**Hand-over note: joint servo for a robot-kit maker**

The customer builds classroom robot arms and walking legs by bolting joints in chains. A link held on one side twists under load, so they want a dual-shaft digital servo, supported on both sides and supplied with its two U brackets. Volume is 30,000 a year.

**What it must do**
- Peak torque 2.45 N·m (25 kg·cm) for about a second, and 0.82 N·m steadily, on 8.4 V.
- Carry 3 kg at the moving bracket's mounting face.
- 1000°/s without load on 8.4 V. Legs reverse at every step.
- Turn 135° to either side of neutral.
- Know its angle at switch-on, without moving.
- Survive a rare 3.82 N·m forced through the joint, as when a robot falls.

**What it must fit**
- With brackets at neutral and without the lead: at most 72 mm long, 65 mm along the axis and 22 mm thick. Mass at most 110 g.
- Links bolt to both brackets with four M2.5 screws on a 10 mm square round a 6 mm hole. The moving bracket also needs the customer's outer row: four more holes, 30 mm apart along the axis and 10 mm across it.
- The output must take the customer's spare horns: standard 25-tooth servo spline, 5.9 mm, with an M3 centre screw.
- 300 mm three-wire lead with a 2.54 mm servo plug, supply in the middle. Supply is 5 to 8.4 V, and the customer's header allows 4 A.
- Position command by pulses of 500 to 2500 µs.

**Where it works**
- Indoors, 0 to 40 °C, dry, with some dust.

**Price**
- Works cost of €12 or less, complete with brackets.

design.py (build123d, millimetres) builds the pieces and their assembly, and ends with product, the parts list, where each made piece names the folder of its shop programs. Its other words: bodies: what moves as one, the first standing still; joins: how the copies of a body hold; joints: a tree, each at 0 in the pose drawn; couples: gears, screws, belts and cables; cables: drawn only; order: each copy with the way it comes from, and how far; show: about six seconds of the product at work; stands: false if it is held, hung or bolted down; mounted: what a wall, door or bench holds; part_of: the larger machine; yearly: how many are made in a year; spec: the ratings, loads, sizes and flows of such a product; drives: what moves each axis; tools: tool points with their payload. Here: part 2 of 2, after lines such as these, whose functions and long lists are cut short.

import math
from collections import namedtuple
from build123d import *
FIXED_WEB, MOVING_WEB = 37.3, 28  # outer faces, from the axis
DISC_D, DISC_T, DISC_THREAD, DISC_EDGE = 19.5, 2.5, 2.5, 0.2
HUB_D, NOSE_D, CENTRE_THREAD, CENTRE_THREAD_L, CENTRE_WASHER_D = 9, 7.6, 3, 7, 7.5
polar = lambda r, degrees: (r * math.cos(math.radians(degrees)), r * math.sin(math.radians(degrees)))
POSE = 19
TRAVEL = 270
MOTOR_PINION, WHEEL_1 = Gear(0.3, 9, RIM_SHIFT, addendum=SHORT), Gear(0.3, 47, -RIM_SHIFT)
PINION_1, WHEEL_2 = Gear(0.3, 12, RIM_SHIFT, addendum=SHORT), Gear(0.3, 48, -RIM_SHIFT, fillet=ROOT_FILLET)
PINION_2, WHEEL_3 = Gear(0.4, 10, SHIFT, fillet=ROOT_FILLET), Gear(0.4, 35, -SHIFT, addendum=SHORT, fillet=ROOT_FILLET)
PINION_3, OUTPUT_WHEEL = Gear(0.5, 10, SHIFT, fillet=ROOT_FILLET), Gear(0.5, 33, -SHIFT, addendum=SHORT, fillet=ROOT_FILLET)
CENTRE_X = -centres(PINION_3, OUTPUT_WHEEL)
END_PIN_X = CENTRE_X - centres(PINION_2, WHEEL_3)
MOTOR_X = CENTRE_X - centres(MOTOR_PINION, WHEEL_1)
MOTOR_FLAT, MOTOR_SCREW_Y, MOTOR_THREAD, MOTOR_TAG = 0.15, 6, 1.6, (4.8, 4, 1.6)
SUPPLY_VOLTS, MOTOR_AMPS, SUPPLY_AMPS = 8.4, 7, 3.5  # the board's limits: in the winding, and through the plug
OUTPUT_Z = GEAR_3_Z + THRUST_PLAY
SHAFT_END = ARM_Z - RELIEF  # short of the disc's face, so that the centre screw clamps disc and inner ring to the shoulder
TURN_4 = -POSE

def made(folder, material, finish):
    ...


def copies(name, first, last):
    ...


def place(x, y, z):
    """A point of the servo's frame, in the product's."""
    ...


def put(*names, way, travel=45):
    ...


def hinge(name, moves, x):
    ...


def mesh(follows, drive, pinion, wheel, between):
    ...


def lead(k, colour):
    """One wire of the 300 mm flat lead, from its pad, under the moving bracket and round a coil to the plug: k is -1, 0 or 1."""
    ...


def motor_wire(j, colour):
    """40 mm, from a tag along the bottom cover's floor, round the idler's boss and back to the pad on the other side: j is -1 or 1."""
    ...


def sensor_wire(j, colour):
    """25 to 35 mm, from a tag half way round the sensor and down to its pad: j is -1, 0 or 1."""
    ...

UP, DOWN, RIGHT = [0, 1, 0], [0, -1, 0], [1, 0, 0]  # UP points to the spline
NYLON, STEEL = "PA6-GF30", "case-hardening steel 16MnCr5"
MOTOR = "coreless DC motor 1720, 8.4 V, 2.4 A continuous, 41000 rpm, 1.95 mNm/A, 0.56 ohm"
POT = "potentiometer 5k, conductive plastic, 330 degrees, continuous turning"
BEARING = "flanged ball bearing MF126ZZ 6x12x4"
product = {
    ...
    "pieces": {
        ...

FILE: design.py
        "Fixed bracket": made("fixed_bracket", "aluminium 5052-H32", "aluminium"),
        "Moving bracket": made("moving_bracket", "aluminium 5052-H32", "aluminium"),
        "Drive disc": made("drive_disc", "aluminium 6061-T6", "aluminium"),
        "Idler disc": made("idler_disc", "aluminium 6061-T6", "aluminium"),
        "Idler bush": made("idler_bush", "acetal (POM)", "black plastic"),
        "Motor pinion": made("motor_pinion", "brass C360", "brass"),
        "First wheel": made("first_wheel", "brass C260", "brass"),
        "First pinion": made("first_pinion", STEEL, "steel"),
        "Second gear": made("second_gear", STEEL, "steel"),
        "Third gear": made("third_gear", STEEL, "steel"),
        "Output gear": {**made("output_gear", STEEL, "steel"),
                        "threads": [{"male": False, "d": CENTRE_THREAD, "pitch": 0.5, "from": [0, 0, SHAFT_END - OUTPUT_Z], "to": [0, 0, SHAFT_END - OUTPUT_Z - CENTRE_THREAD_L]}]},
        "Pin bush": made("pin_bush", "brass C360", "brass"),
        "End bush": made("end_bush", "brass C360", "brass"),
        "Sensor coupling": made("sensor_coupling", "acetal (POM)", "white plastic"),
        "Grommet": made("grommet", "rubber NBR", "black rubber"),
        "Board": made("board", "FR4", "green plastic"),
        "Motor": {"bought": MOTOR, "finish": "steel", "grams": 16,
                  "threads": [{"male": False, "d": MOTOR_THREAD, "pitch": 0.35, "from": [0, j * MOTOR_SCREW_Y, 0], "to": [0, j * MOTOR_SCREW_Y, -3]} for j in (-1, 1)]},
        "Motor rotor": {"bought": MOTOR, "finish": "copper", "grams": 3},
        "Potentiometer": {"bought": POT, "finish": "green plastic", "grams": 1},
        "Potentiometer shaft": {"bought": POT, "finish": "brass", "grams": 0.2},
        "Bearing inner": {"bought": BEARING, "finish": "steel", "grams": 0.5},
        "Bearing outer": {"bought": BEARING, "finish": "steel", "grams": 1.3},
        "Centre pin": {"bought": "hardened and ground pin 2x14.5", "material": "bearing steel 100Cr6", "finish": "steel", "grams": 0.36},
        "End pin": {"bought": "hardened and ground pin 2x10", "material": "bearing steel 100Cr6", "finish": "steel", "grams": 0.25},
        "Plug": {"bought": f"heavy-duty JR servo plug, 3 gold-plated sockets of {SUPPLY_AMPS} A at 2.54 mm, crimped on a 22 AWG flat lead", "finish": "black plastic", "grams": 0.6},
        "Case screw": {"bought": "TAPPING 2x32", "finish": "blackened steel"},
        "Cheek screw": {"bought": "JIS B1122 pan-head tapping screw 2x6, blunt end", "material": "steel", "finish": "chrome", "grams": 0.2,
                        "threads": [{"male": True, "d": 2, "pitch": -0.63, "from": [0, 0, 0], "to": [0, 0, -6]}]},
        "Disc screw": {"bought": "JIS B1111 pan-head screw M2.5x6", "material": "steel", "finish": "chrome", "grams": 0.33,
                       "threads": [{"male": True, "d": DISC_THREAD, "pitch": 0.45, "from": [0, 0, 0], "to": [0, 0, -6]}]},
        "Centre screw": {"bought": "washer-head screw M3x6, cross recess", "material": "steel", "finish": "chrome", "grams": 0.7,
                         "threads": [{"male": True, "d": CENTRE_THREAD, "pitch": 0.5, "from": [0, 0, 0], "to": [0, 0, -6]}]},
        "Idler screw": {"bought": "washer-head tapping screw 2.3x5, blunt end", "finish": "blackened steel", "grams": 0.3,
                        "threads": [{"male": True, "d": 2.3, "pitch": -0.8, "from": [0, 0, 0], "to": [0, 0, -5]}]},
        "Motor screw": {"bought": "ISO7045 M1.6x5"},
        "Sensor screw": {"bought": "TAPPING 1.6x5"},
    },
    "bodies": {
        "case": ["Middle case-1"],
        "link": ["Output gear-1", "Sensor coupling-1", "Potentiometer shaft-1", "Bearing inner-1", "Bearing inner-2", "Drive disc-1", "Idler disc-1",
                 "Idler bush-1", "Moving bracket-1", "Centre screw-1", *copies("Disc screw", 1, 8)],
        "third gear": ["Third gear-1"],
        "second gear": ["Second gear-1"],
        "first gear": ["First pinion-1", "First wheel-1"],
        "rotor": ["Motor rotor-1", "Motor pinion-1"],
    },
    # The machine screws go in with thread-locker, the teeth with grease and the motor with heat-conducting paste, none of them drawn
    "joins": [
        ["Motor pinion-1", "Motor rotor-1", "press"],
        ["First pinion-1", "First wheel-1", "press"],
        ["Pin bush-1", "Gear deck-1", "press"],
        ["Pin bush-2", "Top cover-1", "press"],
        ["End bush-1", "Top cover-1", "press"],
        ["End pin-1", "Gear deck-1", "press"],
        ["Bearing outer-1", "Gear deck-1", "press"],
        ["Bearing outer-2", "Top cover-1", "press"],
        ["Sensor coupling-1", "Output gear-1", "press"],
        ["Sensor coupling-1", "Potentiometer shaft-1", "press"],
        ["Idler bush-1", "Idler disc-1", "press"],
    ],
    "joints": [
        {**hinge("output", "link", 0), "range": [-TRAVEL / 2 - POSE, TRAVEL / 2 - POSE]},
        hinge("gear 3", "third gear", CENTRE_X),
        hinge("gear 2", "second gear", END_PIN_X),
        hinge("gear 1", "first gear", CENTRE_X),
        hinge("motor", "rotor", MOTOR_X),
    ],
    "couples": [
        mesh("gear 3", "output", PINION_3, OUTPUT_WHEEL, ["Third gear-1", "Output gear-1"]),
        mesh("gear 2", "gear 3", PINION_2, WHEEL_3, ["Second gear-1", "Third gear-1"]),
        mesh("gear 1", "gear 2", PINION_1, WHEEL_2, ["First pinion-1", "Second gear-1"]),
        mesh("motor", "gear 1", MOTOR_PINION, WHEEL_1, ["Motor pinion-1", "First wheel-1"]),
    ],
    # 7 A x 1.95 mNm/A x 241 x 0.8 = 2.63 N m at stall on 8.4 V, and 2.5 on 7.4 V; 41000 rpm / 241 = 0.06 s for 60 degrees
    # Rated takes 2.2 A and loses 2.7 W: through 17 K/W of cradle and case, the winding settles 55 K above the room
    "drives": [{"joint": "output", "by": ["Motor-1", "Motor rotor-1"], "rated": 0.83, "peak": 2.45, "speed": 1000, "brake": False}],
    "tools": [{"on": "Moving bracket-1", "at": place(*polar(MOVING_WEB, TURN_4), 0), "payload_kg": 3}],  # the rated torque, at the web
    # Supply: 5 to 8.4 V from the robot, fused there, by the red and brown wires. It feeds the bridge and its two gate drivers.
    # The bridge chops at 78 kHz from 200 uF, so the plug carries the mean current: 0.4 A holding the rated torque, and 3.5 A at most.
    # Motor: four MOSFETs of 35 A, each on a gate line of its own with dead time, by two wires to its tags.
    # A shunt, its amplifier and a comparator cut the pulses to hold it to 7 A, in a start, a reversal or a stall. From the shunt and a thermistor at the cradle,
    # the controller holds the plug to its 3.5 A and the case to 55 C, and falls back to the motor's continuous current after 2 s at the limit.
    # Logic: 3.3 V, 10 mA, from the board's regulator, for the controller, the shunt's amplifier, the thermistor and the potentiometer.
    # Potentiometer: three wires; its wiper goes to the controller's analogue input.
    # Command: pulses of 500 to 2500 us on the orange wire, held within the taught ends. There is no brake or stop button: the robot's stop cuts the supply.
    "cables": [
        lead(-1, "#5a2a22"), lead(0, "#d01c1c"), lead(1, "#f08a24"),
        motor_wire(-1, "red"), motor_wire(1, "black"),
        sensor_wire(-1, "black"), sensor_wire(0, "white"), sensor_wire(1, "red"),
    ],
    "order": [
        {"group": "first gear", "steps": [{"put": ["First pinion-1"]}, put("First wheel-1", way=DOWN)]},
        {"group": "motor", "steps": [{"put": ["Motor-1", "Motor rotor-1"]}, put("Motor pinion-1", way=UP)]},
        {"group": "output", "steps": [{"put": ["Output gear-1"]}, put("Sensor coupling-1", way=DOWN)]},
        {"group": "top", "steps": [{"put": ["Top cover-1"]}, put("Pin bush-2", "End bush-1", way=DOWN), put("Bearing inner-2", "Bearing outer-2", way=DOWN)]},
        {"group": "idler", "steps": [{"put": ["Idler disc-1"]}, put("Idler bush-1", way=UP)]},
        {"group": "deck", "steps": [
            {"put": ["Gear deck-1"]},
            put("Pin bush-1", "End pin-1", way=UP),
            put("Bearing inner-1", "Bearing outer-1", way=UP),
            put("@first gear", way=[0, 0, 1]),
            put("Centre pin-1", way=UP),
            put("@motor", way=DOWN),
            put(*copies("Motor screw", 1, 2), way=UP),
            put("Potentiometer-1", "Potentiometer shaft-1", way=DOWN),  # its three wires are on it, and will hang out of the case
            put(*copies("Sensor screw", 1, 2), way=DOWN),
        ]},
        {"put": ["Middle case-1"]},
        put("@deck", way=UP),
        put("Second gear-1", way=UP),
        put("@output", way=UP),
        put("Third gear-1", way=UP),
        put("@top", way=UP),
        # The lead is threaded through the grommet, then soldered to the board. The sensor's wires are soldered with the board held
        # outside the case; the motor's go last onto its tags, which stand free below the case
        put("Board-1", way=DOWN),
        put("Grommet-1", way=DOWN),
        put("Plug-1", way=[0, 0, 1]),  # it comes crimped on the lead
        put("Bottom cover-1", way=DOWN),
        put(*copies("Case screw", 1, 4), way=UP),
        put("@idler", way=DOWN),
        put("Idler screw-1", way=DOWN),
        put("Drive disc-1", way=UP),  # with its dot at the shaft's
        put("Fixed bracket-1", way=[-1, 0, 0]),
        put(*copies("Cheek screw", 1, 4), way=UP),
        put(*copies("Cheek screw", 5, 8), way=DOWN),
        put("Moving bracket-1", way=RIGHT),
        put(*copies("Disc screw", 1, 4), "Centre screw-1", way=UP),
        put(*copies("Disc screw", 5, 8), way=DOWN),  # then neutral and both ends are taught on a gauge and stored, within 0.3 degrees
    ],
    "show": [
        {"move": {"output": 90 - POSE}, "seconds": 1.2},
        {"move": {"output": TRAVEL / 2 - POSE}, "seconds": 1},
        {"move": {"output": 0}, "seconds": 2},
        {"move": {"output": 60 - POSE}, "seconds": 1},
        {"move": {"output": 0}, "seconds": 0.8},
    ],
    "part_of": "robot arm",
    "stands": False,
    "mounted": ["Fixed bracket-1"],
    "spec": {
        "grams": 96,
        "volts": SUPPLY_VOLTS,
        "loads": [{"joint": "output", "newton_metres": 3.82}],
    },
}
